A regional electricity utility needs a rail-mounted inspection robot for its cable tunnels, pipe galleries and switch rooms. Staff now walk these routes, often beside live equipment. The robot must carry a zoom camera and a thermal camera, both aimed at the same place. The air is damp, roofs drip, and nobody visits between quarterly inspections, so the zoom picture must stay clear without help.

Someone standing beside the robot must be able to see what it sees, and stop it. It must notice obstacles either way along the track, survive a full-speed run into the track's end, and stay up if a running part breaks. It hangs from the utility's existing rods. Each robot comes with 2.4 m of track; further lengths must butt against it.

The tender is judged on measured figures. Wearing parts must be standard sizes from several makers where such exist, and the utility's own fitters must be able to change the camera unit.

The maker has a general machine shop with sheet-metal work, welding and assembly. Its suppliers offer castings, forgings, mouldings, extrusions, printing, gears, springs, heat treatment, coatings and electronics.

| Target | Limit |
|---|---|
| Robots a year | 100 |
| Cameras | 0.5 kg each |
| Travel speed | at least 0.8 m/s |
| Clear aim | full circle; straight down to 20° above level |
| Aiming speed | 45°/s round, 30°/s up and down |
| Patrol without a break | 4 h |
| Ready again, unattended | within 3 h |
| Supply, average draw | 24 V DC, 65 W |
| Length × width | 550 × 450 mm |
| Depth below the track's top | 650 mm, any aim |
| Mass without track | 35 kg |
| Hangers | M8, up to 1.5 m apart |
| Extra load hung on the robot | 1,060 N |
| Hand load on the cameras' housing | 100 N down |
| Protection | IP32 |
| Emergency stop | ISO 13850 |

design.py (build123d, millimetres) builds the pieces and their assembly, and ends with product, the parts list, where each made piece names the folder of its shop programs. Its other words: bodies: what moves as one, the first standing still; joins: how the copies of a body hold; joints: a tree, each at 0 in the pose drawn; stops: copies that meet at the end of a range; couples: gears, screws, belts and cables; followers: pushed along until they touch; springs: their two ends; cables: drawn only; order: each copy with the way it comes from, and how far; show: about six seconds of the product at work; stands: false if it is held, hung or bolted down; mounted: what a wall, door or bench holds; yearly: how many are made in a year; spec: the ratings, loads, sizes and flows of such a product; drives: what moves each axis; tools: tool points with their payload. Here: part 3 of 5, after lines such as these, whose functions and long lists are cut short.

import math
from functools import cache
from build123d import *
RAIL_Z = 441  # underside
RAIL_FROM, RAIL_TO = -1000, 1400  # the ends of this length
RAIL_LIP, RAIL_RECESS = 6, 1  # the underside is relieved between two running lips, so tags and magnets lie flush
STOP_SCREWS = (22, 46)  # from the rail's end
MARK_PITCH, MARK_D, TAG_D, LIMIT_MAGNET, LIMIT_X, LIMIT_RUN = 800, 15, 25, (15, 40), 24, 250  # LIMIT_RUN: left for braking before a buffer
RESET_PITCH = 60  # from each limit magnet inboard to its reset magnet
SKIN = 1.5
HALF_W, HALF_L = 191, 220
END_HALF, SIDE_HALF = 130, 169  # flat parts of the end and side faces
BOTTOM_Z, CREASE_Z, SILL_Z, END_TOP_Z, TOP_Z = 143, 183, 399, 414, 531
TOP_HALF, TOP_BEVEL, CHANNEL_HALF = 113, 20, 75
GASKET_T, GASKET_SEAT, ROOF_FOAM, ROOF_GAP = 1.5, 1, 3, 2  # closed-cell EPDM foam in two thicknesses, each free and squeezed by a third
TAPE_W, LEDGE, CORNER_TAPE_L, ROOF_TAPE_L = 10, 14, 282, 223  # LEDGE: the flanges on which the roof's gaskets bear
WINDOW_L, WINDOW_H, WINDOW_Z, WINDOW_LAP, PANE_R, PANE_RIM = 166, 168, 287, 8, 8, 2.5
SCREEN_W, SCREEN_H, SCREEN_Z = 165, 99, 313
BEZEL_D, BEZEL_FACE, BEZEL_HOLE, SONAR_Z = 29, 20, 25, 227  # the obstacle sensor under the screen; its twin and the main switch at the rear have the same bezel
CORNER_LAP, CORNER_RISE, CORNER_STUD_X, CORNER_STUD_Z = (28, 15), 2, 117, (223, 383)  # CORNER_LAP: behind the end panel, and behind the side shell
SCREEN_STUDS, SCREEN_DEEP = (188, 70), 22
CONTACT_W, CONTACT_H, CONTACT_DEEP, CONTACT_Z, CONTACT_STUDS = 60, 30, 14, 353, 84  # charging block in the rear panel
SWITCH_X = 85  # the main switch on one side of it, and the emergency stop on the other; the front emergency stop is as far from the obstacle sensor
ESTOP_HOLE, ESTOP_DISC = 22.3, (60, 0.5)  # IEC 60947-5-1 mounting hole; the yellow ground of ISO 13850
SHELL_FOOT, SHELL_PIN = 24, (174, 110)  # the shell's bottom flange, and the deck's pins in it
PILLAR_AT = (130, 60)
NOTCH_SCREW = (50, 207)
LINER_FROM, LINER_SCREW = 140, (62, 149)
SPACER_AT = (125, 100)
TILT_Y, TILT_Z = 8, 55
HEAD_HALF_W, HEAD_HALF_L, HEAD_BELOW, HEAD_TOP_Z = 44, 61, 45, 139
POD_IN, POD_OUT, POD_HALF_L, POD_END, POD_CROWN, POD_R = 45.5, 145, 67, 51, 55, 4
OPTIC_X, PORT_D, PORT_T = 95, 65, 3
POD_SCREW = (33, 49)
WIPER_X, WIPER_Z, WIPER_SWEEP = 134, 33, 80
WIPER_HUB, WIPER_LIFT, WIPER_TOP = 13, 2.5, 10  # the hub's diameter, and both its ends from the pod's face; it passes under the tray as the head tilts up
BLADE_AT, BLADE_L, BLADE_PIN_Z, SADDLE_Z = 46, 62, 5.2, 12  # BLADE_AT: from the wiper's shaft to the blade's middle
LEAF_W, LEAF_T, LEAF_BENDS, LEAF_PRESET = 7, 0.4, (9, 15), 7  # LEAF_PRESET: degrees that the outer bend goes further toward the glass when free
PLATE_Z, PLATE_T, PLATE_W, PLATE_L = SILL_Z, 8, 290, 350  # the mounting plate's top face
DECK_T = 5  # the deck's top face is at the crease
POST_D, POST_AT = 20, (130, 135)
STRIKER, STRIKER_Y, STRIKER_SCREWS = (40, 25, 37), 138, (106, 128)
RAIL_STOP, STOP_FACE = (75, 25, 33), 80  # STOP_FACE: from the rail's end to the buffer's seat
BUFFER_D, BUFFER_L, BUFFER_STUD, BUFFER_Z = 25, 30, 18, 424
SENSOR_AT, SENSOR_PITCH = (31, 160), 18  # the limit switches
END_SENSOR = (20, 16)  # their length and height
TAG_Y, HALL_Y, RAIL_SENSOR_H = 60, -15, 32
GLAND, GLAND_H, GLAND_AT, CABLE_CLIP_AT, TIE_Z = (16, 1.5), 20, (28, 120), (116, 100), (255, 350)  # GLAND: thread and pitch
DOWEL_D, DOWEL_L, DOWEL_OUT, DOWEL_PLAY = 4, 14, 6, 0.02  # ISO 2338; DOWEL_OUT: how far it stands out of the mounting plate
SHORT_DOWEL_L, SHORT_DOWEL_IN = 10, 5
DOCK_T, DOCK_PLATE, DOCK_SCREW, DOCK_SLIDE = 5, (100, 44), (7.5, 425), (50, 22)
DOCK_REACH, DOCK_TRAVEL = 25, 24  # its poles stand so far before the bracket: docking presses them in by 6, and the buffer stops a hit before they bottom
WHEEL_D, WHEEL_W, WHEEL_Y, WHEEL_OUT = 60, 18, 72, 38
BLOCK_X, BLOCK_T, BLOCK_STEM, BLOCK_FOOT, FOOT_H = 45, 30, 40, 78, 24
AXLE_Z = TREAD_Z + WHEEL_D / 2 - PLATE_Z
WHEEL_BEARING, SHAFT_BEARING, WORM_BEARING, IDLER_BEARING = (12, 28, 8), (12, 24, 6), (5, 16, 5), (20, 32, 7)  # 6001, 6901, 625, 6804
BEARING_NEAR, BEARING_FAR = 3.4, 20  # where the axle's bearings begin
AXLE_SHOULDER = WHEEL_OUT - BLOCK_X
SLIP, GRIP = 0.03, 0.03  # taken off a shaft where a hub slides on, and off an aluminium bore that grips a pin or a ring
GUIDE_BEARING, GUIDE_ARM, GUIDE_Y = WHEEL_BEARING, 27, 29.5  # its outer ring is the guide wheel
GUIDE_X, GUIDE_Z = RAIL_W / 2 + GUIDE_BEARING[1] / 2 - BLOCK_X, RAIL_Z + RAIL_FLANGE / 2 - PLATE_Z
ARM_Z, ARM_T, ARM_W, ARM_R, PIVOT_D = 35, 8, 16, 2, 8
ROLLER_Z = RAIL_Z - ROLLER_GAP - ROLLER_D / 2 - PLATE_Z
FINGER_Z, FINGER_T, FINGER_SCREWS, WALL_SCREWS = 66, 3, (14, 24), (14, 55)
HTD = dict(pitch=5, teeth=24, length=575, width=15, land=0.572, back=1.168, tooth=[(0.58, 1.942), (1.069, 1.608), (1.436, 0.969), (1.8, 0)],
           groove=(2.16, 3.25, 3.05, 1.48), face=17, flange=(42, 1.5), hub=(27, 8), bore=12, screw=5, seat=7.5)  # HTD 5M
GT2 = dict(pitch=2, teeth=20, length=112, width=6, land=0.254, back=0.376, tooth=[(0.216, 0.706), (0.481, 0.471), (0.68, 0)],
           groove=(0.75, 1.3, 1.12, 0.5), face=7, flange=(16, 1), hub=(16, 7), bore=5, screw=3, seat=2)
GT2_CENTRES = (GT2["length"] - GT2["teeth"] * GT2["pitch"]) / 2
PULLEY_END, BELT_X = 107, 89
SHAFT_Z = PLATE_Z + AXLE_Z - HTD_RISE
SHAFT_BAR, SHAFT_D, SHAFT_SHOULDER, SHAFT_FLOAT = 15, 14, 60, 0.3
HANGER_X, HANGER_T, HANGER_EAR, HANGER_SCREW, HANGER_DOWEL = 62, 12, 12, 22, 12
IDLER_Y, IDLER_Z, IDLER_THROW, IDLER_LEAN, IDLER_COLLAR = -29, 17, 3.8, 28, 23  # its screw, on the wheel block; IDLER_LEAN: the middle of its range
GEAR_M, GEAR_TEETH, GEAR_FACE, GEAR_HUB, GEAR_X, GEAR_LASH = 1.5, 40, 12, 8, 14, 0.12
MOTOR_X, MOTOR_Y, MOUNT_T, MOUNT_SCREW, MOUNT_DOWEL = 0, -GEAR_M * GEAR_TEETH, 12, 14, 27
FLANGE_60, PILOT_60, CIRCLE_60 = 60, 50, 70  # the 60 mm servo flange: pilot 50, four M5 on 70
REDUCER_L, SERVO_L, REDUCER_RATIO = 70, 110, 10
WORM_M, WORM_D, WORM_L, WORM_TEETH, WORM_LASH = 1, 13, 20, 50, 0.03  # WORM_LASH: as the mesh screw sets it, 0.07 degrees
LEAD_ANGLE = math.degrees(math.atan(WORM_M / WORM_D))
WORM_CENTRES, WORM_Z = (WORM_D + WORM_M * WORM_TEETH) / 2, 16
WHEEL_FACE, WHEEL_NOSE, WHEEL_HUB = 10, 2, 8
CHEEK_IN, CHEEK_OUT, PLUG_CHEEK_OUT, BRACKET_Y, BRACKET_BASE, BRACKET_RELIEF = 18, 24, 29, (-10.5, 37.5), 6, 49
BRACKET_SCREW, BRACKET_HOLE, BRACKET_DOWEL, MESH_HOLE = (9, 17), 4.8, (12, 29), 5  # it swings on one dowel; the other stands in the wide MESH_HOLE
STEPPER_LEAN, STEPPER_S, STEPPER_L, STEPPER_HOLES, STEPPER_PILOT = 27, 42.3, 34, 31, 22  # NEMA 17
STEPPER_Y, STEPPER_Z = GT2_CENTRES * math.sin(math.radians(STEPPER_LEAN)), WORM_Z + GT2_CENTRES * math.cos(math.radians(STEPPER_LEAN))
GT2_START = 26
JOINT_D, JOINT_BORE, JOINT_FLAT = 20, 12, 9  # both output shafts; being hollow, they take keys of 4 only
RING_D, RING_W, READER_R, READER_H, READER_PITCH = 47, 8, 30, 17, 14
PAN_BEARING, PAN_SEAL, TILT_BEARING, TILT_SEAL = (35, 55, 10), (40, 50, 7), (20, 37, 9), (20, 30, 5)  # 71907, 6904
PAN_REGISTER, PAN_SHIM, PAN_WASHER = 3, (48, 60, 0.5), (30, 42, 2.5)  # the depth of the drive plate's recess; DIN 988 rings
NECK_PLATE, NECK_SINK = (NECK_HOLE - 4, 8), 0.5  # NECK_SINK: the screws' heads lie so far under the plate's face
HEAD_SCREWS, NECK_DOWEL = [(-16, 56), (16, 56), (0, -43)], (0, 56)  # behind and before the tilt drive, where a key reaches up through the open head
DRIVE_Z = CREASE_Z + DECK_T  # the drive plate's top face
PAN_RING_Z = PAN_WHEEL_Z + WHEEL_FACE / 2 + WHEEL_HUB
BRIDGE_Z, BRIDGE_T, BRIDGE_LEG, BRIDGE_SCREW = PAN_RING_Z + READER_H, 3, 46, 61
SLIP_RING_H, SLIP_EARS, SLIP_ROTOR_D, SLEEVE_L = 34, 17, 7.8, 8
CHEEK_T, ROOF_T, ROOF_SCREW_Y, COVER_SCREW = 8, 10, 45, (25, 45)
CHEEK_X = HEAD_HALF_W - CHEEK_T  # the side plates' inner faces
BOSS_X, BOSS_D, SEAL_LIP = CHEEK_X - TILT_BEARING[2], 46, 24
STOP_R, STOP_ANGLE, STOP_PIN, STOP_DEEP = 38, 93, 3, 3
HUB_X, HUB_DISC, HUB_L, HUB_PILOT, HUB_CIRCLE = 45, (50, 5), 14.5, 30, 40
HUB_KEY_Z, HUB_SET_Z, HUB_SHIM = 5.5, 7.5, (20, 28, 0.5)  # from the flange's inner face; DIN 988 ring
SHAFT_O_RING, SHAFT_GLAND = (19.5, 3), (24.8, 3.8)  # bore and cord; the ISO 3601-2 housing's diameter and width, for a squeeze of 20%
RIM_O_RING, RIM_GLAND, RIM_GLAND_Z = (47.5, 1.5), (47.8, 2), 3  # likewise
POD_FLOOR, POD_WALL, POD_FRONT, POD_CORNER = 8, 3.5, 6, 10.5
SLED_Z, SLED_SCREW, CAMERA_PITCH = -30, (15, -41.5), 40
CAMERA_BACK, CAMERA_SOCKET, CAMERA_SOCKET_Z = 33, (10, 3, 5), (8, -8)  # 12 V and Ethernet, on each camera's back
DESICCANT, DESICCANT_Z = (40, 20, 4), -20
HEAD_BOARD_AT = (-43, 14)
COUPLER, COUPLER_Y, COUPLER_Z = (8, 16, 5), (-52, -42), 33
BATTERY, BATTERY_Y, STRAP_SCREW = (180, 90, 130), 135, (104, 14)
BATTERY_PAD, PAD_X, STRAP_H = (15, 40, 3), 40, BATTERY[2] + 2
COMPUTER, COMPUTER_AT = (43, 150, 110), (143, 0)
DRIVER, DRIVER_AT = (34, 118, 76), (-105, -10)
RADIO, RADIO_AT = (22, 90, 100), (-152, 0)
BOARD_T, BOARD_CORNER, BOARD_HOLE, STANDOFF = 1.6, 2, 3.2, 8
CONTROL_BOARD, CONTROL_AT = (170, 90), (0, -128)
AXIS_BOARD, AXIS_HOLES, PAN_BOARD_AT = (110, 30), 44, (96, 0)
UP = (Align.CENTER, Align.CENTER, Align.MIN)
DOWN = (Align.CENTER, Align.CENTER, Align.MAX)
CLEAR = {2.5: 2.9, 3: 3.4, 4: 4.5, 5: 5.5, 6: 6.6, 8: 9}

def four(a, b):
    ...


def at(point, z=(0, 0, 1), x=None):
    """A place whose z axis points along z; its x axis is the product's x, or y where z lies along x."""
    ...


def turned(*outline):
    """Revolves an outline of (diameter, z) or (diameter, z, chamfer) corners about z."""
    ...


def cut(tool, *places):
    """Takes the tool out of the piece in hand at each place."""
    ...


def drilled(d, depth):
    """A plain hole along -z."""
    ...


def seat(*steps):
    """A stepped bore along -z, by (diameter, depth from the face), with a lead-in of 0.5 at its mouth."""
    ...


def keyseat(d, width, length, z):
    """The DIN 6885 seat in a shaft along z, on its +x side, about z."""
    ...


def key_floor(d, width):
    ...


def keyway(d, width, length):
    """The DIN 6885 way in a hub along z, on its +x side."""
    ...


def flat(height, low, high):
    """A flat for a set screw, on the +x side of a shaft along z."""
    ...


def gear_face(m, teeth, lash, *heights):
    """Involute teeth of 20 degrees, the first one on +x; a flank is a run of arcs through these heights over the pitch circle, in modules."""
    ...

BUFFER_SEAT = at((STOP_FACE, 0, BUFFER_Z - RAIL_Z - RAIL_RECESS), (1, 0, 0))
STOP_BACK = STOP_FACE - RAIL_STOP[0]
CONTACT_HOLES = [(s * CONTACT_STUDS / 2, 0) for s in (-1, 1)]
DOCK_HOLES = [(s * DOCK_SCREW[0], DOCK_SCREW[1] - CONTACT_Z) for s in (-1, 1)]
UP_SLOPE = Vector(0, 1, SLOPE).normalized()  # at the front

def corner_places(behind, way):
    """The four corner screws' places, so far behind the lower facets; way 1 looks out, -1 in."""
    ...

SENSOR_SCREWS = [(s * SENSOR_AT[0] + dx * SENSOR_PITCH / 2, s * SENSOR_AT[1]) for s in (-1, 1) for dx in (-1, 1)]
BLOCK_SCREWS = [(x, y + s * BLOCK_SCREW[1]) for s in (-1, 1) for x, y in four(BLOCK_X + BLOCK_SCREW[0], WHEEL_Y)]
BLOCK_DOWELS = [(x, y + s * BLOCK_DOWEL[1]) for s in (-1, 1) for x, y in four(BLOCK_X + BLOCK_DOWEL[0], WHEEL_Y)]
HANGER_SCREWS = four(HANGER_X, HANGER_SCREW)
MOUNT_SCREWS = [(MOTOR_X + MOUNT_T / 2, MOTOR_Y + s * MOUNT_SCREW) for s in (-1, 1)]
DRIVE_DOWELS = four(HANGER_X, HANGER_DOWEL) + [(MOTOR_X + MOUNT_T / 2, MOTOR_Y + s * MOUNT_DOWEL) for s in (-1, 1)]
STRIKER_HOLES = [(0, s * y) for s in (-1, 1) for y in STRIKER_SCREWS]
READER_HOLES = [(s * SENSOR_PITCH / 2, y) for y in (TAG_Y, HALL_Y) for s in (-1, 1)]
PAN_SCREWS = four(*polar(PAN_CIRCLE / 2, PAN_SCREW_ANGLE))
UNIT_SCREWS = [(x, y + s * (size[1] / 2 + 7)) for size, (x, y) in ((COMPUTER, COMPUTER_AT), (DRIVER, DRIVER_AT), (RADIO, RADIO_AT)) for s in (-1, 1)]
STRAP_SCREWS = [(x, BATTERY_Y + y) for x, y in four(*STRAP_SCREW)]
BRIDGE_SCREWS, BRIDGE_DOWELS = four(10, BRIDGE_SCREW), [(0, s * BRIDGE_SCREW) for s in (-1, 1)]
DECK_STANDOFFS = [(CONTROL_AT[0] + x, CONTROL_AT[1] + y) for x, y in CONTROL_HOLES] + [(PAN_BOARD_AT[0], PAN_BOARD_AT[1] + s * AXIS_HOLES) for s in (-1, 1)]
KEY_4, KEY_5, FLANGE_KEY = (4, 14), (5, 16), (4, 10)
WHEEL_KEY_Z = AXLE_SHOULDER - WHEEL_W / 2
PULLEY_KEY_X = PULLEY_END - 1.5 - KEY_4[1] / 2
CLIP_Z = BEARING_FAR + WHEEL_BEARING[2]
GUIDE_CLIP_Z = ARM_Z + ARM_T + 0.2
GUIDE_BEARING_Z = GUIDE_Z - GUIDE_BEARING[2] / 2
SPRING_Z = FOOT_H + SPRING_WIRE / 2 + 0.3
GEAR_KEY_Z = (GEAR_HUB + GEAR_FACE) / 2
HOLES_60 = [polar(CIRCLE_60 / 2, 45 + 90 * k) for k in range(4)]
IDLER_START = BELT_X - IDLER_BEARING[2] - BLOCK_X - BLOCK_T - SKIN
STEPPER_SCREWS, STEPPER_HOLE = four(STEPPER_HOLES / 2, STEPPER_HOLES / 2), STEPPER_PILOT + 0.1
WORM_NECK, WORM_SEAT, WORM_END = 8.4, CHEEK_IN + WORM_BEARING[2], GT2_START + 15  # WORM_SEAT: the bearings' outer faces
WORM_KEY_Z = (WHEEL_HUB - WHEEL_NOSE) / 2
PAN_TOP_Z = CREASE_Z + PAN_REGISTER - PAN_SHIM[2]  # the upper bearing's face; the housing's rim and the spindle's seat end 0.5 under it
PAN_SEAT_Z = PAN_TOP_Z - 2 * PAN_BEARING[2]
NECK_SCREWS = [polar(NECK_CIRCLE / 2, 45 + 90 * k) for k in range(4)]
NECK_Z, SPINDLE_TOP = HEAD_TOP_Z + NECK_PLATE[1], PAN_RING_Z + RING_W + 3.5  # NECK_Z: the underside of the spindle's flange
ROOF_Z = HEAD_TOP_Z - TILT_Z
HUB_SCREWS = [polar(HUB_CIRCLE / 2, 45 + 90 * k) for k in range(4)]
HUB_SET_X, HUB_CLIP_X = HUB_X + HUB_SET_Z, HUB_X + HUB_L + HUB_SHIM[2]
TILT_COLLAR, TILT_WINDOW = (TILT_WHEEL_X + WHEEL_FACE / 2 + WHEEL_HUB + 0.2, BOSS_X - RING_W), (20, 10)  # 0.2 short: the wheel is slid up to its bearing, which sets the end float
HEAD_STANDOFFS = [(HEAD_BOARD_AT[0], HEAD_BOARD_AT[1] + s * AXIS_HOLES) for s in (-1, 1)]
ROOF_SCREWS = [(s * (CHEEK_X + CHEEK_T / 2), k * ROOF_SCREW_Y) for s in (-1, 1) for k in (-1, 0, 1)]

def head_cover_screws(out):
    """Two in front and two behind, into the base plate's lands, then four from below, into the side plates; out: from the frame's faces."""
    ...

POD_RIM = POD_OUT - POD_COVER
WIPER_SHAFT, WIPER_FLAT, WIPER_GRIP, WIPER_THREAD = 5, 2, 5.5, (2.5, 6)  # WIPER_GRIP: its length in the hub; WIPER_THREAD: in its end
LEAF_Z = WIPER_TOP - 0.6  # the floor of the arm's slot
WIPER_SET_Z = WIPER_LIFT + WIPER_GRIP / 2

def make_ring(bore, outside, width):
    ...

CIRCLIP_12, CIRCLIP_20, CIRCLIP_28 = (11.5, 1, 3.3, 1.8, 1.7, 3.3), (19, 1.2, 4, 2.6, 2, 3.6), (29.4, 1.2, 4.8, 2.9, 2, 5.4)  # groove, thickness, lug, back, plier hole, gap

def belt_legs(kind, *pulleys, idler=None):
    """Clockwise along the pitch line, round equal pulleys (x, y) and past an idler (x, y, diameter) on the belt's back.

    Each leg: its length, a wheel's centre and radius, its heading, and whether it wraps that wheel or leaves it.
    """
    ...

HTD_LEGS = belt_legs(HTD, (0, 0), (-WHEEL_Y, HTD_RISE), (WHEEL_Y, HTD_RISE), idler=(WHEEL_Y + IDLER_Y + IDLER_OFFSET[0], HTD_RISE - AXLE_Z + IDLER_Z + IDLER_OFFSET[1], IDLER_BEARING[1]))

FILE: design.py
GT2_LEGS = belt_legs(GT2, (0, 0), (GT2_CENTRES, 0))
HTD_PHASES = [(HTD_LEGS[k][3] / math.tau * HTD["teeth"] + sum(leg[0] for leg in HTD_LEGS[:k]) / HTD["pitch"]) % 1 for k in (0, 1, 3)]  # of the teeth, on the three pulleys
AXLE_TURNS = [(phase - HTD_PHASES[0]) * 360 / HTD["teeth"] for phase in HTD_PHASES[1:]]


def square_60(low, high):
    with BuildPart() as block:
        with BuildSketch(Plane.XY.offset(low)):
            RectangleRounded(FLANGE_60, FLANGE_60, 4)
        extrude(amount=high - low)
    return block.part


def make_reducer_housing():
    with BuildPart() as housing:
        add([square_60(-12, 0), square_60(-REDUCER_L, 24 - REDUCER_L)])
        Cylinder(29, REDUCER_L, align=DOWN)
        Cylinder((PILOT_60 - SLIP) / 2, 3, align=UP)
        cut(drilled(20.2, REDUCER_L + 3), (0, 0, 3))
        cut(drilled(24.2, REDUCER_L), (0, 0, -30.3))
        cut(drilled(PILOT_60, 4), (0, 0, 4 - REDUCER_L))
        cut(drilled(5, 12), *[(x, y, z) for x, y in HOLES_60 for z in (0, 12 - REDUCER_L)])
    return housing.part


def make_reducer_output():
    with BuildPart() as shaft:
        add(turned((0, -30), (20, -30), (20, 4), (SHAFT_D - SLIP, 4), (SHAFT_D - SLIP, 35, 0.5), (0, 35)))
        add(keyseat(SHAFT_D, *KEY_5, GEAR_X + GEAR_KEY_Z - MOTOR_X), mode=Mode.SUBTRACT)
    return shaft.part


SERVO_KEY_Z = 19


def make_reducer_input():
    with BuildPart() as hub:
        add(turned((0, -30.5), (24, -30.5), (24, 5 - REDUCER_L), (SHAFT_D, 5 - REDUCER_L, 0.5), (SHAFT_D, 30 - REDUCER_L), (0, 30 - REDUCER_L)))
        cut(keyway(SHAFT_D, KEY_5[0], 30), (0, 0, -REDUCER_L))
    return hub.part


SERVO_PLUGS = (-55, -97)  # power and brake, encoder

def make_servo_stator():
    """Stator, brake and encoder in their case; the plugs look toward -y."""
    with BuildPart() as case:
        with BuildSketch() as section:
            Rectangle(FLANGE_60, FLANGE_60)
            with Locations(*four(FLANGE_60 / 2, FLANGE_60 / 2)):
                RectangleRounded(22, 22, 5, mode=Mode.SUBTRACT)
        extrude(amount=22 - SERVO_L)
        add(square_60(-8, 0))
        Cylinder(27, SERVO_L, align=DOWN)
        Cylinder((PILOT_60 - SLIP) / 2, 3, align=UP)
        with Locations(*[(0, -30, z) for z in SERVO_PLUGS]):
            Box(20, 20, 16)
        cut(drilled(SHAFT_D + 0.2, 18), (0, 0, 3))
        cut(drilled(26.6, 45.2), (0, 0, -14.9))
        cut(drilled(CLEAR[5], 8), *[(x, y, 0) for x, y in HOLES_60])
    return case.part


def make_servo_rotor():
    with BuildPart() as rotor:
        add(turned((0, -60), (26, -60), (26, -15), (SHAFT_D - SLIP, -15), (SHAFT_D - SLIP, 30, 0.5), (0, 30)))
        add(keyseat(SHAFT_D, *KEY_5, SERVO_KEY_Z), mode=Mode.SUBTRACT)
    return rotor.part


def make_stepper_case():
    with BuildPart() as case:
        Box(STEPPER_S, STEPPER_S, STEPPER_L, align=DOWN)
        chamfer(case.edges().filter_by(Axis.Z), 4.5)
        Cylinder(STEPPER_PILOT / 2, 2, align=UP)
        with Locations((0, 0, -STEPPER_L)):
            Box(12, 6, 4, align=DOWN)  # plug
        cut(drilled(5.2, 9), (0, 0, 2))
        cut(drilled(3, 4.5), *[(x, y, 0) for x, y in STEPPER_SCREWS])
    return case.part


def make_stepper_shaft():
    with BuildPart() as shaft:
        add(turned((0, -6.8), (5, -6.8), (5, 24, 0.3), (0, 24)))
        add(flat(GT2["seat"], 9, 25), mode=Mode.SUBTRACT)
    return shaft.part


def make_worm_wheel():
    """Throated, so that it touches the worm along a line; z = 0 is the middle of the teeth. The key drives, and the set screw takes out its play."""
    # Its flanks are hobbed to wrap the worm, and are drawn slanted at the lead angle
    half = WHEEL_FACE / 2
    twist = math.degrees(WHEEL_FACE * math.tan(math.radians(LEAD_ANGLE)) / (WORM_M * WORM_TEETH / 2))
    teeth = gear_face(WORM_M, WORM_TEETH, WORM_LASH, -1.25, -0.8, -0.3, 0.5, 1.5)
    with BuildPart() as wheel:
        add(Solid.extrude_linear_with_rotation(Pos(0, 0, -half) * Rot(0, 0, -twist / 2) * teeth, (0, 0, -half), (0, 0, WHEEL_FACE), twist))
        Torus(WORM_CENTRES, WORM_D / 2 - WORM_M, rotation=(0, 0, 180 / WORM_TEETH), mode=Mode.SUBTRACT)
        add(turned((0, -half - WHEEL_NOSE), (27, -half - WHEEL_NOSE), (27, 0), (32, 0), (32, half + WHEEL_HUB), (0, half + WHEEL_HUB)))
        cut(seat((JOINT_D, WHEEL_NOSE + WHEEL_FACE + WHEEL_HUB)), (0, 0, half + WHEEL_HUB))
        add(keyway(JOINT_D, KEY_4[0], 20), mode=Mode.SUBTRACT)
        cut(drilled(4, 16), at((-16, 0, half + WHEEL_HUB / 2), (-1, 0, 0)))
    return wheel.part


def make_encoder_ring():
    return turned((JOINT_D + 0.02, 0, 0.5), (25, 0), (25, 0.5), (RING_D, 0.5), (RING_D, RING_W - 0.5), (25, RING_W - 0.5), (25, RING_W), (JOINT_D + 0.02, RING_W, 0.5))


def make_encoder_reader():
    """Stands on z = 0, READER_R along x from the ring's axis."""
    with BuildPart() as reader:
        Box(2 * (READER_R - RING_D / 2 - 0.5), READER_PITCH + 8, READER_H, align=UP)
        fillet(reader.edges().filter_by(Axis.Z), 1.5)
        cut(drilled(CLEAR[3], READER_H), *[(0, s * READER_PITCH / 2, READER_H) for s in (-1, 1)])
    return reader.part


def make_slip_ring_case():
    with BuildPart() as case:
        with BuildSketch():
            SlotOverall(2 * SLIP_EARS + 10, 22)
        extrude(amount=2.5)
        Cylinder(10.5, SLIP_RING_H, align=UP)
        cut(drilled(SLIP_ROTOR_D + 0.2, 15), (0, 0, 15))
        cut(drilled(CLEAR[3], 2.5), *[(s * SLIP_EARS, 0, 2.5) for s in (-1, 1)])
    return case.part


def make_slip_ring_rotor():
    low = SPINDLE_TOP - SLEEVE_L - BRIDGE_Z - BRIDGE_T
    return turned((0, low), (SLIP_ROTOR_D, low, 0.5), (SLIP_ROTOR_D, 14.8), (0, 14.8))


def make_slip_ring_sleeve():
    """Squeezed between rotor and spindle: it turns the rotor, and gives to any offset between them."""
    return make_ring(SLIP_ROTOR_D - 0.3, JOINT_BORE + 0.5, SLEEVE_L)


def make_sensor(length, height):
    """A block with two upright screw holes."""
    with BuildPart() as sensor:
        Box(SENSOR_PITCH + 10, length, height, align=UP)
        fillet(sensor.edges().filter_by(Axis.Z), 2)
        cut(drilled(CLEAR[3], height), *[(s * SENSOR_PITCH / 2, 0, height) for s in (-1, 1)])
    return sensor.part


def make_unit(size, fins):
    """A cased unit that stands on two feet along y, with fins on its +x side and its sockets on top."""
    w, length, h = size
    with BuildPart() as unit:
        Box(w, length, h, align=UP)
        fillet(unit.edges().filter_by(Axis.Z), 2)
        Box(w - 6, length + 28, 2, align=UP)
        if fins:
            with Locations((w / 2, 0, 6)):
                with GridLocations(0, (length - 16) / (fins - 1), 1, fins):
                    Box(12, 4, h, align=UP, mode=Mode.SUBTRACT)
        with Locations(*[(-3, k * length / 5, h) for k in (-2, -1, 0, 1, 2)]):
            Box(10, 14, 6, align=UP)
        cut(drilled(CLEAR[4], 2), *[(0, s * (length / 2 + 7), 2) for s in (-1, 1)])
    return unit.part


def make_battery():
    with BuildPart() as pack:
        Box(*BATTERY, align=UP)
        fillet(pack.edges().filter_by(Axis.Z) + pack.edges().filter_by(Axis.Y).group_by(Axis.Z)[-1], 4)
        with Locations((-60, -34, BATTERY[2])):
            Box(22, 12, 8, align=UP)  # plug
    return pack.part


def make_panel_unit(face, radius, proud, studs, depth):
    """Fills a cut-out from behind; its flange lies on the panel's inner face, z = 0, and +z is outside."""
    with BuildPart() as unit:
        with BuildSketch():
            RectangleRounded(*face, radius)
        extrude(amount=SKIN + proud)
        with BuildSketch():
            RectangleRounded(max(x for x, _ in studs) * 2 + 12, face[1] + 12, 4)
            with Locations(*studs):
                Circle(3, mode=Mode.SUBTRACT)
        extrude(amount=-2)
        Box(*face, depth, align=DOWN)
    return unit.part


SCREEN_HOLES = four(SCREEN_STUDS[0] / 2, SCREEN_STUDS[1] / 2)


def make_charging_block():
    with BuildPart() as block:
        add(make_panel_unit((CONTACT_W, CONTACT_H), 4, 1, CONTACT_HOLES, CONTACT_DEEP))
        with BuildSketch(Plane.XY.offset(SKIN + 1)):
            with GridLocations(CONTACT_W / 2, 0, 2, 1):
                RectangleRounded(18, 18, 3)  # the two poles
        extrude(amount=3)
    return block.part


DOCK_EAR, DOCK_L = 3, 46


def make_dock_housing():
    """Behind its bracket, with the socket for the charger's lead at the back."""
    with BuildPart() as housing:
        with BuildSketch(Plane.XY.offset(-DOCK_T)):
            RectangleRounded(CONTACT_STUDS + 12, DOCK_SLIDE[1] + 10, 4)
            with Locations(*CONTACT_HOLES):
                Circle(CLEAR[4] / 2, mode=Mode.SUBTRACT)
        extrude(amount=-DOCK_EAR)
        with Locations((0, 0, -DOCK_T)):
            Box(DOCK_SLIDE[0] + 10, DOCK_SLIDE[1] + 10, DOCK_L, align=DOWN)
            Cylinder(8, DOCK_L + 12, align=DOWN)
        with BuildSketch():
            RectangleRounded(DOCK_SLIDE[0] + 0.3, DOCK_SLIDE[1] + 0.3, 3)
        extrude(amount=-DOCK_L, mode=Mode.SUBTRACT)
    return housing.part


def make_dock_slide():
    with BuildPart() as slide:
        with BuildSketch(Plane.XY.offset(DOCK_REACH - 3)):
            RectangleRounded(*DOCK_SLIDE, 3)
        extrude(amount=DOCK_TRAVEL - DOCK_L - DOCK_REACH + 3)
        with BuildSketch(Plane.XY.offset(DOCK_REACH)):
            with GridLocations(CONTACT_W / 2, 0, 2, 1):
                Circle(5)  # the two poles
        extrude(amount=-3)
    return slide.part


BUTTON_L, BUTTON_TRAVEL, SONAR_L, BEZEL_THREAD = 34, 2.5, 24, 16


def make_barrel(length, floor):
    """A button's or sensor's body, with its bezel on z = 0; its cap or face lies in a recess that ends at floor."""
    return turned((0, -length), (21, -length), (21, -BEZEL_THREAD), (BEZEL_HOLE, -BEZEL_THREAD), (BEZEL_HOLE, 0), (BEZEL_D, 0), (BEZEL_D, 2.2, 0.8), (BEZEL_FACE + 3.5, 2.2), (BEZEL_FACE + 3.5, 1),
                  (BEZEL_FACE + 0.2, 1), (BEZEL_FACE + 0.2, floor), (0, floor))


def make_barrel_face():
    return turned((0, 0), (BEZEL_FACE, 0), (BEZEL_FACE, 2.5, 0.3), (0, 2.5))


# The emergency stop; z = 0 is the face on which its collar seats
ESTOP_D, ESTOP_THREAD, ESTOP_COLLAR, ESTOP_STEM, ESTOP_NUT = 22, 13, (29.5, 11), 18, (29, 6)
ESTOP_HEAD, ESTOP_RISE, ESTOP_TRAVEL = (40, 19), 39, 5
ESTOP_COUPLING, ESTOP_BLOCK, ESTOP_DEEP, ESTOP_WIRE_Z, ESTOP_SCREW = 6, (38, 10), 47, -39, 5.5
ESTOP_PANEL = SKIN + ESTOP_DISC[1]


def make_emergency_stop_body():
    with BuildPart() as body:
        Cylinder(ESTOP_COLLAR[0] / 2, ESTOP_COLLAR[1], align=UP)
        fillet(body.edges().group_by(Axis.Z)[-1], 1.2)
        Cylinder(ESTOP_D / 2, ESTOP_THREAD, align=DOWN)
        cut(drilled(ESTOP_STEM + 0.3, ESTOP_TRAVEL + 1), (0, 0, ESTOP_COLLAR[1]))
    return body.part


def make_emergency_stop_head():
    with BuildPart() as head:
        with Locations((0, 0, ESTOP_RISE)):
            Cylinder(ESTOP_HEAD[0] / 2, ESTOP_HEAD[1], align=DOWN)
        fillet(head.edges().group_by(Axis.Z)[-1], ESTOP_HEAD[1] / 2)
        fillet(head.edges().group_by(Axis.Z)[0], 1.5)
        with Locations((0, 0, ESTOP_COLLAR[1] - 1)):
            Cylinder(ESTOP_STEM / 2, ESTOP_RISE - ESTOP_COLLAR[1], align=UP)
    return head.part


def make_emergency_stop_nut():
    d, height = ESTOP_NUT
    with BuildPart() as nut:
        with BuildSketch(Plane.XY.offset(-ESTOP_PANEL)):
            Circle(d / 2)
            Circle(ESTOP_D / 2, mode=Mode.SUBTRACT)
            with PolarLocations(d / 2, 12):
                Circle(d / 20, mode=Mode.SUBTRACT)
        extrude(amount=-height)
    return nut.part


def make_emergency_stop_contacts():
    """Two normally closed blocks on their coupling; a wire goes into each end, under a screw that is turned from behind."""
    length, pitch = ESTOP_BLOCK
    with BuildPart() as contacts:
        with BuildSketch(Plane.XY.offset(-ESTOP_THREAD)):
            RectangleRounded(ESTOP_COLLAR[0], ESTOP_COLLAR[0], 2)
        extrude(amount=-ESTOP_COUPLING)
        with Locations((0, 0, -ESTOP_DEEP)):
            with GridLocations(pitch, 0, 2, 1):
                Box(pitch - 0.3, length, ESTOP_DEEP - ESTOP_THREAD - ESTOP_COUPLING, align=UP)
        with Locations((0, 0, ESTOP_WIRE_Z)), GridLocations(pitch, length, 2, 2):
            Box(4.5, 12, 4.5, mode=Mode.SUBTRACT)
        with Locations((0, 0, 1 - ESTOP_DEEP)), GridLocations(pitch, length - 10, 2, 2):
            Cylinder(ESTOP_SCREW / 2 + 0.5, 4, mode=Mode.SUBTRACT)
            Cylinder(ESTOP_SCREW / 2, 2.4, align=UP)
            Box(ESTOP_SCREW, 1, 1.6, mode=Mode.SUBTRACT)
    return contacts.part


def make_camera(thermal):
    """About its optical axis, looking toward -y; two M3 in its base, and two sockets on its back."""
    before, behind = (Align.CENTER, Align.MAX, Align.CENTER), (Align.CENTER, Align.MIN, Align.CENTER)
    with BuildPart() as camera:
        if thermal:
            with Locations((0, CAMERA_BACK, 0)):
                Box(42, 46, 42, align=before)
            with Locations((0, 0, SLED_Z)):
                Box(36, CAMERA_PITCH + 12, 10, align=UP)
        else:
            with Locations((0, CAMERA_BACK, 0)):
                Box(50, 78, -2 * SLED_Z, align=before)
            chamfer(camera.edges().filter_by(Axis.Y), 3)
        with Locations(*[(0, CAMERA_BACK, z) for z in CAMERA_SOCKET_Z]):
            Box(*CAMERA_SOCKET, align=behind)
        with Locations(at((0, 0, 0), (0, -1, 0))):
            Cylinder(21, POD_HALF_L - POD_FRONT - 2, align=UP)
        cut(drilled(34, 2), at((0, POD_FRONT + 2 - POD_HALF_L, 0), (0, -1, 0)))
        cut(drilled(3, 6), *[(0, s * CAMERA_PITCH / 2, SLED_Z + 6) for s in (-1, 1)])
    return camera.part


WIPER_DRIVE_L = 48


def make_wiper_drive():
    """Gearmotor, crank and park switch in one case; its M8 nose passes the pod's wall, whose outer face is z = 0."""
    with BuildPart() as drive:
        with Locations((0, -9, -POD_FRONT)):
            Box(14, 32, WIPER_DRIVE_L, align=DOWN)
        fillet(drive.edges().filter_by(Axis.Z), 3)
        with Locations((0, 0, 2)):
            Cylinder(4, POD_FRONT + 2, align=DOWN)
        cut(drilled(WIPER_SHAFT + 0.1, 16), (0, 0, 2))
    return drive.part


def make_wiper_shaft():
    d, end = WIPER_SHAFT - SLIP, WIPER_LIFT + WIPER_GRIP
    with BuildPart() as shaft:
        add(turned((0, -13.8), (d, -13.8), (d, end, 0.3), (0, end)))
        add(flat(WIPER_FLAT, WIPER_LIFT, 20), mode=Mode.SUBTRACT)
        cut(drilled(*WIPER_THREAD), (0, 0, end))
    return shaft.part


SPINE_W, SADDLE_BRIDGE, BLADE_ROCK = 5, 4, 1  # BLADE_ROCK: degrees each way, as far as the lip gives
BLADE_PIN = at((0, 0, BLADE_PIN_Z), (1, 0, 0))


def make_wiper_blade():
    """Rubber lip on a spine, along y; the pod's face is z = 0, and the lip presses 0.2 into it."""
    # The spine is steel, and is drawn in one with the lip
    half, top = SPINE_W / 2, SADDLE_Z - SADDLE_BRIDGE - 0.6
    with BuildPart() as blade:
        with BuildSketch(Plane.XZ):
            Polygon((-0.3, -0.2), (0.3, -0.2), (0.8, 3), (half, 3), (half, top), (-half, top), (-half, 3), (-0.8, 3), align=None)
        extrude(amount=BLADE_L / 2, both=True)
        cut(drilled(2.1, SPINE_W), BLADE_PIN * Pos(0, 0, half))
    return blade.part


def make_blade_saddle():
    """The blade rocks in it, and so bears evenly."""
    with BuildPart() as saddle:
        with Locations((0, 0, SADDLE_Z)):
            Box(LEAF_W, 9, SADDLE_Z - BLADE_PIN_Z + 2.5, align=DOWN)
        with Locations((0, 0, SADDLE_Z - SADDLE_BRIDGE)):
            Box(SPINE_W + 0.2, 10, SADDLE_Z, align=DOWN, mode=Mode.SUBTRACT)
        cut(drilled(2, LEAF_W), BLADE_PIN * Pos(0, 0, LEAF_W / 2))
        cut(drilled(2.5, SADDLE_BRIDGE), (0, 0, SADDLE_Z))
    return saddle.part


def make_blade_pin():
    head = [(2, LEAF_W / 2), (4, LEAF_W / 2), (4, LEAF_W / 2 + 0.6, 0.3), (0, LEAF_W / 2 + 0.6)]
    return turned(*[(c[0], -c[1], *c[2:]) for c in head[::-1]], *head)


# ======================================================================================
# Where each copy stands
# ======================================================================================
HERE, ROUND, OVER = Location(), Rot(0, 0, 180), Rot(180, 0, 0)
SIDES = (1, -1)
EAST, WEST, FRONT, REAR, ABOVE, BELOW = (1, 0, 0), (-1, 0, 0), (0, -1, 0), (0, 1, 0), (0, 0, 1), (0, 0, -1)


def each(frames, *places):
    """The places in each of the frames, frame by frame."""
    return [frame * (place if isinstance(place, Location) else Pos(*place)) for frame in frames for place in places]


def level(points, z, way=ABOVE):
    return [at((x, y, z), way) for x, y in points]


def key_seat(d, key, z):
    return at((key_floor(d, key[0]), 0, z), EAST, ABOVE)


def set_screw(tip, length, z):
    """On the +x side of a hub along z, with its tip so far from the axis."""
    return at((tip + length, 0, z), EAST)


RAIL_ENDS = [at((0, y, RAIL_Z + RAIL_RECESS), ABOVE, way) for y, way in ((RAIL_FROM, REAR), (RAIL_TO, FRONT))]
TRAVEL = (RAIL_FROM + STOP_FACE + BUFFER_L + STRIKER_Y, RAIL_TO - STOP_FACE - BUFFER_L - STRIKER_Y)
LIMITS = [(s * LIMIT_X, end + s * (SENSOR_AT[1] - LIMIT_RUN)) for s, end in zip((-1, 1), TRAVEL)]
RESETS = [(x, y - s * RESET_PITCH) for s, (x, y) in zip((-1, 1), LIMITS)]
DOCK = at((0, RAIL_TO - STOP_BACK, CONTACT_Z), FRONT)

BLOCKS = [Pos(s * BLOCK_X, y, PLATE_Z) * (HERE if s > 0 else ROUND) for y in (-WHEEL_Y, WHEEL_Y) for s in SIDES]  # front right, front left, rear right, rear left
AXLES = [block * at((0, 0, AXLE_Z), EAST) * Rot(0, 0, AXLE_TURNS[k]) for block, k in zip(BLOCKS, (0, 1, 1, 0))]
PIVOTS = each(BLOCKS, *[Pos(GUIDE_X, s * GUIDE_Y) * (HERE if s > 0 else ROUND) for s in SIDES])
FINGERS = [block * at((0, s * BLOCK_STEM / 2, FINGER_Z), (0, s, 0)) for block, s in zip(BLOCKS, (1, -1, -1, 1))]
ECCENTRICS = each([BLOCKS[2], BLOCKS[1]], at((BLOCK_T + SKIN, IDLER_Y, IDLER_Z), EAST) * Rot(0, 0, -IDLER_LEAN) * Pos(0, IDLER_THROW))
CROSS, MOTOR = at((0, 0, SHAFT_Z), EAST), at((MOTOR_X, MOTOR_Y, SHAFT_Z), EAST)
OUTPUT, SERVO = MOTOR * Rot(0, 0, 180 + 180 / GEAR_TEETH), MOTOR * Pos(0, 0, -REDUCER_L)
GEARS = [CROSS * Pos(0, 0, GEAR_X), OUTPUT * Pos(0, 0, GEAR_X - MOTOR_X)]
HTD_PULLEYS = each(AXLES, Pos(0, 0, PULLEY_END - BLOCK_X) * OVER) + [at((s * PULLEY_END, 0, SHAFT_Z), (-s, 0, 0)) for s in SIDES]

HEAD = Pos(0, TILT_Y, TILT_Z)
CHEEKS = each([HEAD], HERE, ROUND)  # right, left
WORM_DRIVES = [at((WORM_CENTRES, 0, DRIVE_Z), ABOVE, FRONT), HEAD * at((-CHEEK_X, 0, WORM_CENTRES), EAST)]  # pan, tilt
WORMS = each(WORM_DRIVES, at((0, 0, WORM_Z), EAST, FRONT))
WORM_WHEELS = each(WORM_DRIVES, Pos(0, -WORM_CENTRES, WORM_Z) * Rot(0, 0, 90))
STEPPERS = each(WORM_DRIVES, at((CHEEK_IN, STEPPER_Y, STEPPER_Z), EAST))
GT2_PULLEYS = [p for worm, motor in zip(WORMS, STEPPERS) for p in (worm * Pos(0, 0, GT2_START), motor * Pos(0, 0, GT2_START - CHEEK_IN))]
GT2_BELT_X = GT2_START + GT2["hub"][1] + GT2["flange"][1] + GT2["face"] / 2
BRIDGE = at((0, 0, DRIVE_Z), ABOVE, REAR)
SLIP_RING = BRIDGE * Pos(0, 0, BRIDGE_Z + BRIDGE_T - DRIVE_Z)
READERS = [BRIDGE * Pos(READER_R, 0, BRIDGE_Z - DRIVE_Z) * OVER, HEAD * at((CHEEK_X, 0, -READER_R), WEST, BELOW)]
FLANGES = each(CHEEKS, at((HUB_X, 0, 0), EAST, ABOVE))
TILT_SHAFT = HEAD * at((0, 0, 0), EAST)
COUPLERS = each([HEAD], *[at((-CHEEK_X, y, COUPLER_Z), EAST) for y in COUPLER_Y])
WIPER = HEAD * at((WIPER_X, -POD_HALF_L, WIPER_Z), FRONT)
BLADE = WIPER * Pos(0, -BLADE_AT)

ENDS = [HERE, ROUND]  # front, rear
SCREEN, CONTACTS = at((0, SKIN - HALF_L, SCREEN_Z), FRONT), ROUND * at((0, SKIN - HALF_L, CONTACT_Z), FRONT)
SONARS = each(ENDS, at((0, -HALF_L, SONAR_Z), FRONT))
ESTOPS = [end * at((-SWITCH_X, -HALF_L - ESTOP_DISC[1], z), FRONT, BELOW) for end, z in zip(ENDS, (SONAR_Z, CONTACT_Z))]
MAIN_SWITCH = ROUND * at((SWITCH_X, -HALF_L, CONTACT_Z), FRONT)
UNDER_SLOPE = at((0, -HALF_L, END_TOP_Z), (0, -UP_SLOPE.Z, UP_SLOPE.Y)) * Pos(0, 0, -SKIN - ROOF_FOAM / 2)
CORNER_STUDS = [at((s * CORNER_STUD_X, SKIN - HALF_L, z), REAR) for s in SIDES for z in CORNER_STUD_Z]
UNIT_STUDS = each([SCREEN], *[Pos(x, y) * OVER for x, y in SCREEN_HOLES]) + each([CONTACTS], *[Pos(x, y) * OVER for x, y in CONTACT_HOLES])
RAIL_SENSORS = level([(0, TAG_Y), (0, HALL_Y)], PLATE_Z)
STANDOFFS = level(DECK_STANDOFFS, CREASE_Z) + each([HEAD], *[at((CHEEK_X, y, z), WEST) for y, z in HEAD_STANDOFFS])
CONTROL = Pos(*CONTROL_AT, CREASE_Z + STANDOFF)
AXIS_BOARDS = [at((*PAN_BOARD_AT, CREASE_Z + STANDOFF), ABOVE, FRONT), HEAD * at((CHEEK_X - STANDOFF, *HEAD_BOARD_AT), WEST, ABOVE)]

PLACES = {
    "Rail": [Pos(0, 0, RAIL_Z)],
    "Rail stop": RAIL_ENDS,
    "Rail stop screw": each(RAIL_ENDS, *level([(x, 0) for x in STOP_SCREWS], -RAIL_STOP[2], BELOW)),
    "Buffer": each(RAIL_ENDS, BUFFER_SEAT),
    "Limit magnet": level(LIMITS, RAIL_Z),
    "Reset magnet": level(RESETS, RAIL_Z),
    "Mark magnet": level([(0, HALL_Y + k * MARK_PITCH) for k in (0, 1)], RAIL_Z),
    "Rail tag": level([(0, TAG_Y + k * MARK_PITCH) for k in (0, 1)], RAIL_Z),
    "Dock bracket": [DOCK],
    "Dock bracket screw": each([DOCK], *level(DOCK_HOLES, -DOCK_T, BELOW)),
    "Dock": [DOCK],
    "Dock screw": each([DOCK], *level(CONTACT_HOLES, -DOCK_T - DOCK_EAR, BELOW)),
    # Trolley
    "Mounting plate": [Pos(0, 0, PLATE_Z)],
    "Plate dowel": level(BLOCK_DOWELS, PLATE_Z + DOWEL_OUT - DOWEL_L) + level(DRIVE_DOWELS, PLATE_Z - PLATE_T - DOWEL_OUT),
    "Wheel block": BLOCKS,
    "Block screw": level(BLOCK_SCREWS, PLATE_Z - PLATE_T, BELOW),
    "Wheel bearing": each(AXLES, (0, 0, BEARING_FAR), (0, 0, BEARING_NEAR)),
    "Bearing spacer": each(AXLES, (0, 0, BEARING_NEAR + WHEEL_BEARING[2])),
    "Bore circlip": each(AXLES, (0, 0, BEARING_NEAR - CIRCLIP_28[1])),
    "Drive axle": AXLES,
    "Axle circlip": each(AXLES, (0, 0, CLIP_Z)),
    "Wheel key": each(AXLES, key_seat(WHEEL_BEARING[0], KEY_4, WHEEL_KEY_Z)),
    "Wheel hub": each(AXLES, (0, 0, WHEEL_KEY_Z)),
    "Tyre": each(AXLES, (0, 0, WHEEL_KEY_Z)),
    "Wheel washer": each(AXLES, Pos(0, 0, AXLE_SHOULDER - WHEEL_W) * OVER),
    "Wheel screw": each(AXLES, Pos(0, 0, AXLE_SHOULDER - WHEEL_W - 1) * OVER),
    "Under-roller": each(BLOCKS, at((0, 0, ROLLER_Z), WEST)),
    "Guide post": PIVOTS,
    "Guide spring left": each(BLOCKS, (GUIDE_X, GUIDE_Y, SPRING_Z)),
    "Guide spring right": each(BLOCKS, (GUIDE_X, -GUIDE_Y, SPRING_Z)),
    "Guide arm": each(PIVOTS, (0, 0, ARM_Z)),
    "Guide clip": each(PIVOTS, (0, 0, GUIDE_CLIP_Z)),
    "Guide bearing": each(PIVOTS, (0, GUIDE_ARM, GUIDE_BEARING_Z)),
    "Guide washer": each(PIVOTS, (0, GUIDE_ARM, GUIDE_BEARING_Z + GUIDE_BEARING[2])),
    "Guide screw": each(PIVOTS, (0, GUIDE_ARM, GUIDE_BEARING_Z + GUIDE_BEARING[2] + 1)),
    "Catch finger": FINGERS,
    "Finger screw": each(FINGERS, *[(x, 0, FINGER_T) for x in FINGER_SCREWS]),
    "Striker": [at((0, 0, PLATE_Z), ABOVE, way) for way in (FRONT, REAR)],
    "Striker screw": level(STRIKER_HOLES, PLATE_Z - PLATE_T, BELOW),
    # Travel drive
    "Cross shaft": [CROSS],
    "Shaft hanger": each([HERE, ROUND], (HANGER_X, 0, SHAFT_Z)),
    "Shaft bearing": [at((s * SHAFT_SHOULDER, 0, SHAFT_Z), (s, 0, 0)) for s in SIDES],
    "Hanger screw": level(HANGER_SCREWS, PLATE_Z - PLATE_T - HANGER_EAR, BELOW),
    "Spur gear": GEARS,
    "Gear key": each(GEARS, key_seat(SHAFT_D, KEY_5, GEAR_KEY_Z)),
    "Gear set screw": each(GEARS, set_screw(key_floor(SHAFT_D, KEY_5[0]) + KEY_5[0], 5, GEAR_HUB / 2)),
    "Motor mount": [MOTOR],
    "Mount screw": level(MOUNT_SCREWS, PLATE_Z),
    "Reducer housing": [MOTOR],
    "Reducer output": [OUTPUT],
    "Reducer input": [MOTOR],
    "Reducer screw": each([MOTOR], *level(HOLES_60, MOUNT_T)),
    "Servo": [SERVO],
    "Servo key": [SERVO * key_seat(SHAFT_D, KEY_5, SERVO_KEY_Z)],
    "Servo screw": each([SERVO], *level(HOLES_60, -8, BELOW)),
    "Axle pulley": HTD_PULLEYS[:4],
    "Shaft pulley": HTD_PULLEYS[4:],  # without flanges: it draws out of the belt, for a change
    "Pulley key": each(HTD_PULLEYS, key_seat(HTD["bore"], KEY_4, PULLEY_END - PULLEY_KEY_X)),
    "Travel pulley set screw": each(HTD_PULLEYS, set_screw(HTD["seat"], 6, HTD["hub"][1] / 2)),
    "Travel belt": each([HERE, ROUND], at((BELT_X, 0, SHAFT_Z), EAST)),
    "Belt eccentric": ECCENTRICS,
    "Idler bearing": each(ECCENTRICS, *[(0, 0, IDLER_START + k * IDLER_BEARING[2]) for k in (0, 1)]),
    "Eccentric washer": each(ECCENTRICS, (0, -IDLER_THROW, IDLER_START + 2 * IDLER_BEARING[2])),
    "Eccentric screw": each(ECCENTRICS, (0, -IDLER_THROW, IDLER_START + 2 * IDLER_BEARING[2] + 1)),
    # Frame
    "Lower deck": [Pos(0, 0, CREASE_Z)],
    "Deck pin": level(four(*SHELL_PIN), CREASE_Z - DECK_T),
    "Frame post": level(four(*POST_AT), CREASE_Z),
    "Post foot screw": level(four(*POST_AT), CREASE_Z - DECK_T, BELOW),
    "Post head screw": level(four(*POST_AT), PLATE_Z),
    "Shell pillar": level(four(*PILLAR_AT), PLATE_Z),
    "Pillar screw": level(four(*PILLAR_AT), PLATE_Z - PLATE_T, BELOW),
    "Tray spacer": level(four(*SPACER_AT), BOTTOM_Z + SKIN),
    "Spacer screw": level(four(*SPACER_AT), CREASE_Z),
    # Covers
    "Bottom tray": [HERE],
    "Neck dam": [Pos(0, 0, BOTTOM_Z + SKIN)],
    "Tray screw": level(four(*SPACER_AT), BOTTOM_Z, BELOW),
    "Tray nut": corner_places(2 * SKIN, -1),
    "Corner screw": corner_places(0, 1),
    "Channel liner": ENDS,
    "Channel wall": [at((x, 0, PLATE_Z), EAST) for x in (BLOCK_X + BLOCK_T, -BLOCK_X - BLOCK_T - SKIN)],
    "Wall screw": each(BLOCKS, *[at((BLOCK_T + SKIN, 0, z), EAST) for z in WALL_SCREWS]),
    "Liner screw": each(ENDS, *[(s * LINER_SCREW[0], -LINER_SCREW[1], PLATE_Z + SKIN) for s in SIDES]),
    "Liner nut": each(ENDS, *level([(s * NOTCH_SCREW[0], -NOTCH_SCREW[1]) for s in SIDES], SILL_Z - SKIN, BELOW)),
    "Sill screw": each(ENDS, *[(s * NOTCH_SCREW[0], -NOTCH_SCREW[1], SILL_Z + SKIN) for s in SIDES]),
    "Notch seal": each(ENDS, at((0, SKIN - HALF_L, SILL_Z), FRONT)),
    "Front panel": ENDS[:1],

    "Rear panel": ENDS[1:],
    "Corner cover right": ENDS,
    "Corner cover left": ENDS,
    "Corner stud": each(ENDS, *CORNER_STUDS),
    "Corner nut": each(each(ENDS, *CORNER_STUDS), (0, 0, SKIN)),
    "Unit stud": UNIT_STUDS,
    "Unit nut": each(UNIT_STUDS, (0, 0, 2)),
    "Side shell": ENDS,
    "Slope gasket": each(ENDS, UNDER_SLOPE, ROUND * UNDER_SLOPE * Rot(0, 180, 0)),
    "Roof tape": each(ENDS, (CHANNEL_HALF + TAPE_W / 2, 0, TOP_Z - SKIN - ROOF_FOAM)),
    "Corner tape": each(ENDS, *[at((HALF_W - SKIN, s * (SIDE_HALF - TAPE_W / 2), CREASE_Z + CORNER_TAPE_L / 2), WEST) for s in SIDES]),
    "Side window": each(ENDS, at((HALF_W - SKIN, 0, WINDOW_Z), EAST)),
    "Shell screw": level(four(*PILLAR_AT), TOP_Z),
    # Worm drives: pan first, then tilt
    "Worm bracket": WORM_DRIVES,
    "Bracket dowel": each(WORM_DRIVES, *[(s * BRACKET_DOWEL[0], BRACKET_DOWEL[1], -SHORT_DOWEL_IN) for s in SIDES]),
    "Mesh screw": each(WORM_DRIVES, at((BRACKET_DOWEL[0], BRACKET_DOWEL[1] + DOWEL_D / 2, BRACKET_BASE / 2), REAR) * Pos(0, 0, 6)),
    "Bracket screw": each(WORM_DRIVES, *[(s * BRACKET_SCREW[0], BRACKET_SCREW[1], BRACKET_BASE) for s in SIDES]),
    "Worm": WORMS,
    "Worm bearing": each(WORM_DRIVES, *[at((s * CHEEK_IN, 0, WORM_Z), (s, 0, 0)) for s in SIDES]),
    "Worm plug": each(WORM_DRIVES, at((-WORM_SEAT, 0, WORM_Z), WEST)),
    "Worm wheel": WORM_WHEELS,
    "Worm wheel key": each(WORM_WHEELS, key_seat(JOINT_D, KEY_4, WORM_KEY_Z)),
    "Worm wheel set screw": each(WORM_WHEELS, ROUND * set_screw(JOINT_FLAT, 6, (WHEEL_FACE + WHEEL_HUB) / 2)),
    "Stepper": STEPPERS,
    "Stepper screw": each(STEPPERS, *level(STEPPER_SCREWS, CHEEK_OUT - CHEEK_IN)),
    "Worm pulley": GT2_PULLEYS,
    "Worm pulley set screw": each(GT2_PULLEYS, set_screw(GT2["seat"], 6, GT2["hub"][1] / 2)),
    "Worm belt": each(WORM_DRIVES, at((GT2_BELT_X, 0, WORM_Z), EAST, (0, STEPPER_Y, STEPPER_Z - WORM_Z))),
    "Encoder ring": [Pos(0, 0, PAN_RING_Z), HEAD * at((BOSS_X - RING_W, 0, 0), EAST)],
    "Encoder reader": READERS,
    "Reader screw": each(READERS, *[(0, s * READER_PITCH / 2, READER_H) for s in SIDES]),
    # Pan unit
    "Pan housing": [HERE],
    "Pan seal": [Pos(0, 0, PAN_SEAT_Z - PAN_SEAL[2] - 1)],
    "Pan bearing": [Pos(0, 0, PAN_SEAT_Z + k * PAN_BEARING[2]) for k in (0, 1)],
    "Pan shim": [Pos(0, 0, PAN_TOP_Z)],
    "Drive plate": [Pos(0, 0, CREASE_Z)],
    "Housing screw": level(PAN_SCREWS, DRIVE_Z),
    "Pan spindle": [HERE],
    "Neck plate": [Pos(0, 0, HEAD_TOP_Z)],
    "Neck screw": level(NECK_SCREWS, HEAD_TOP_Z + NECK_SINK, BELOW),
    "Neck dowel": [Pos(*NECK_DOWEL, HEAD_TOP_Z + SHORT_DOWEL_IN - SHORT_DOWEL_L)],
    "Pan washer": [Pos(0, 0, PAN_TOP_Z)],
    "Locknut": [Pos(0, 0, PAN_TOP_Z + PAN_WASHER[2])],
    "Spindle circlip": [Pos(0, 0, PAN_RING_Z + RING_W)],
    "Bridge dowel": level(BRIDGE_DOWELS, DRIVE_Z - SHORT_DOWEL_IN),
    "Slip ring bridge": [BRIDGE],
    "Bridge screw": level(BRIDGE_SCREWS, DRIVE_Z + BRIDGE_T),
    "Slip ring": [SLIP_RING],
    "Slip ring sleeve": [Pos(0, 0, SPINDLE_TOP - SLEEVE_L)],
    "Slip ring screw": each([SLIP_RING], *[(s * SLIP_EARS, 0, 2.5) for s in SIDES]),
    # Head
    "Head base plate": [HEAD],
    "Head screw": level(HEAD_SCREWS, HEAD_TOP_Z - ROOF_T, BELOW),
    "Head side plate right": CHEEKS[:1],
    "Head side plate left": CHEEKS[1:],
    "Roof screw": each([HEAD], *level(ROOF_SCREWS, ROOF_Z)),
    "Tilt seal": each(CHEEKS, at((CHEEK_X + 1 + TILT_SEAL[2], 0, 0), WEST)),
    "Tilt bearing": each(CHEEKS, at((BOSS_X, 0, 0), EAST)),
    "Head cover": each(CHEEKS, Rot(0, 0, -90)),
    "Head gasket": each(CHEEKS, at((0, SKIN - HEAD_HALF_L, 0), FRONT)),
    "Head cover screw": each([HEAD], *head_cover_screws(SKIN)),
    "Lead coupler": COUPLERS,
    "Tilt shaft": [TILT_SHAFT],
    "Lead guide": [TILT_SHAFT * Pos(0, 0, sum(TILT_COLLAR) / 2)],
    "Tilt flange": FLANGES,
    "Flange key": each(FLANGES, key_seat(JOINT_D, FLANGE_KEY, HUB_KEY_Z)),
    "Flange set screw": each(FLANGES, ROUND * set_screw(JOINT_FLAT, 5, HUB_SET_Z)),
    "Rim O-ring": each(FLANGES, (0, 0, RIM_GLAND_Z)),
    "Shaft O-ring": each(FLANGES, (0, 0, HUB_L - SHAFT_GLAND[1] / 2)),
    "Flange shim": each(FLANGES, (0, 0, HUB_L)),
    "Tilt circlip": each(FLANGES, (0, 0, HUB_CLIP_X - HUB_X)),
    # Pods: right, then left
    "Camera pod": [HEAD],
    "Thermal pod": [HEAD],
    "Pod screw": each(FLANGES, *level(HUB_SCREWS, POD_IN + POD_FLOOR - HUB_X)),
    "Stop pin": each(CHEEKS, at((HEAD_HALF_W - 2.5, 0, -STOP_R), EAST)),
    "Camera window": [HEAD * at((OPTIC_X, PORT_T - POD_HALF_L, 0), FRONT)],
    "Thermal window": [HEAD * at((-OPTIC_X, PORT_T - POD_HALF_L, 0), FRONT)],
    "Camera sled": CHEEKS,
    "Sled screw": each(CHEEKS, *[at((POD_IN + POD_FLOOR + 2, s * SLED_SCREW[0], SLED_SCREW[1]), EAST) for s in SIDES]),
    "Zoom camera": [HEAD * Pos(OPTIC_X, 0)],
    "Thermal camera": [HEAD * Pos(-OPTIC_X, 0)],
    "Camera screw": each(CHEEKS, *level([(OPTIC_X, s * CAMERA_PITCH / 2) for s in SIDES], SLED_Z - 2, BELOW)),
    "Pod gasket": [HEAD * at((x, 0, 0), EAST) for x in (POD_RIM, -POD_RIM - GASKET_T)],
    "Pod cover right": [HEAD],
    "Pod cover left": [HEAD],
    "Desiccant": each(CHEEKS, at((POD_RIM + GASKET_SEAT, 0, DESICCANT_Z), WEST)),
    "Pod cover screw": each(CHEEKS, *[at((POD_OUT, y, z), EAST) for y, z in four(*POD_SCREW)]),
    "Wiper drive": [WIPER],
    "Wiper nut": [WIPER],
    "Wiper hub": [WIPER],
    "Wiper set screw": [WIPER * set_screw(WIPER_FLAT, 4, WIPER_SET_Z)],
    "Wiper arm": [WIPER * Rot(0, 0, -90)],
    "Arm screw": [WIPER * Pos(0, 0, LEAF_Z + LEAF_T)],
    "Wiper blade": [BLADE],
    "Blade pin": [BLADE * BLADE_PIN],
    "Blade screw": [BLADE * Pos(0, 0, SADDLE_Z + LEAF_T)],
    # Electrics
    "Battery tray": [at((0, BATTERY_Y, CREASE_Z), ABOVE, REAR)],
    "Battery": [Pos(0, BATTERY_Y, CREASE_Z + SKIN)],
    "Battery pad": level([(s * PAD_X, BATTERY_Y) for s in SIDES], CREASE_Z + SKIN + BATTERY[2]),
    "Battery strap": [Pos(0, BATTERY_Y, CREASE_Z + SKIN)],
    "Strap screw": level(STRAP_SCREWS, CREASE_Z + 2 * SKIN),
    "Computer": [Pos(*COMPUTER_AT, CREASE_Z)],
    "Servo driver": [Pos(*DRIVER_AT, CREASE_Z)],
    "Radio": [Pos(*RADIO_AT, CREASE_Z)],
    "Unit screw": level(UNIT_SCREWS, CREASE_Z + 2),
    "Standoff": STANDOFFS,
    "Board screw": each(STANDOFFS, (0, 0, STANDOFF + BOARD_T)),
    "Control board": [CONTROL],
    "Axis board": AXIS_BOARDS,
    "Screen": [SCREEN],
    "Charging block": [CONTACTS],
    "Emergency stop": ESTOPS,
    "Emergency stop disc": each(ESTOPS, OVER),
    "Main switch": [MAIN_SWITCH],
    "Button nut": each([MAIN_SWITCH], Pos(0, 0, -SKIN) * OVER),
    "Obstacle sensor": SONARS,
    "Sensor nut": each(SONARS, Pos(0, 0, -SKIN) * OVER),
    "Limit switch": each(ENDS, (-SENSOR_AT[0], -SENSOR_AT[1], PLATE_Z + SKIN)),
    "End sensor screw": level(SENSOR_SCREWS, PLATE_Z + SKIN + END_SENSOR[1]),
    "Tag reader": RAIL_SENSORS[:1],
    "Hall sensor": RAIL_SENSORS[1:],
    "Rail sensor screw": level(READER_HOLES, PLATE_Z + RAIL_SENSOR_H),
    "Cable gland": level(four(*GLAND_AT), PLATE_Z),
    "Cable clip": level(four(*CABLE_CLIP_AT), PLATE_Z - PLATE_T, BELOW),
    "Cable tie": [at((s * POST_AT[0], -POST_AT[1], z), ABOVE, (s, 0, 0)) for s in SIDES for z in TIE_Z],
}

# Every screw goes in with medium-strength threadlocker, which also seals the through threads in the mounting plate, the neck plate, the head's side plates, the tilt flanges and the pods' floors.
# The channel's walls and liners, all that stands in it and the screw heads there are bedded in sealant: what drips from the rail leaves by the liners' spouts, outside the end panels.
# The same sealant bonds the corner covers to their end panel, fills their bend reliefs, and beds the head's base plate. Every cover that comes off for service has a foam gasket.
CAP, BUTTON_HEAD, SUNK, SET = "ISO4762", "ISO7380", "ISO10642", "ISO4026"
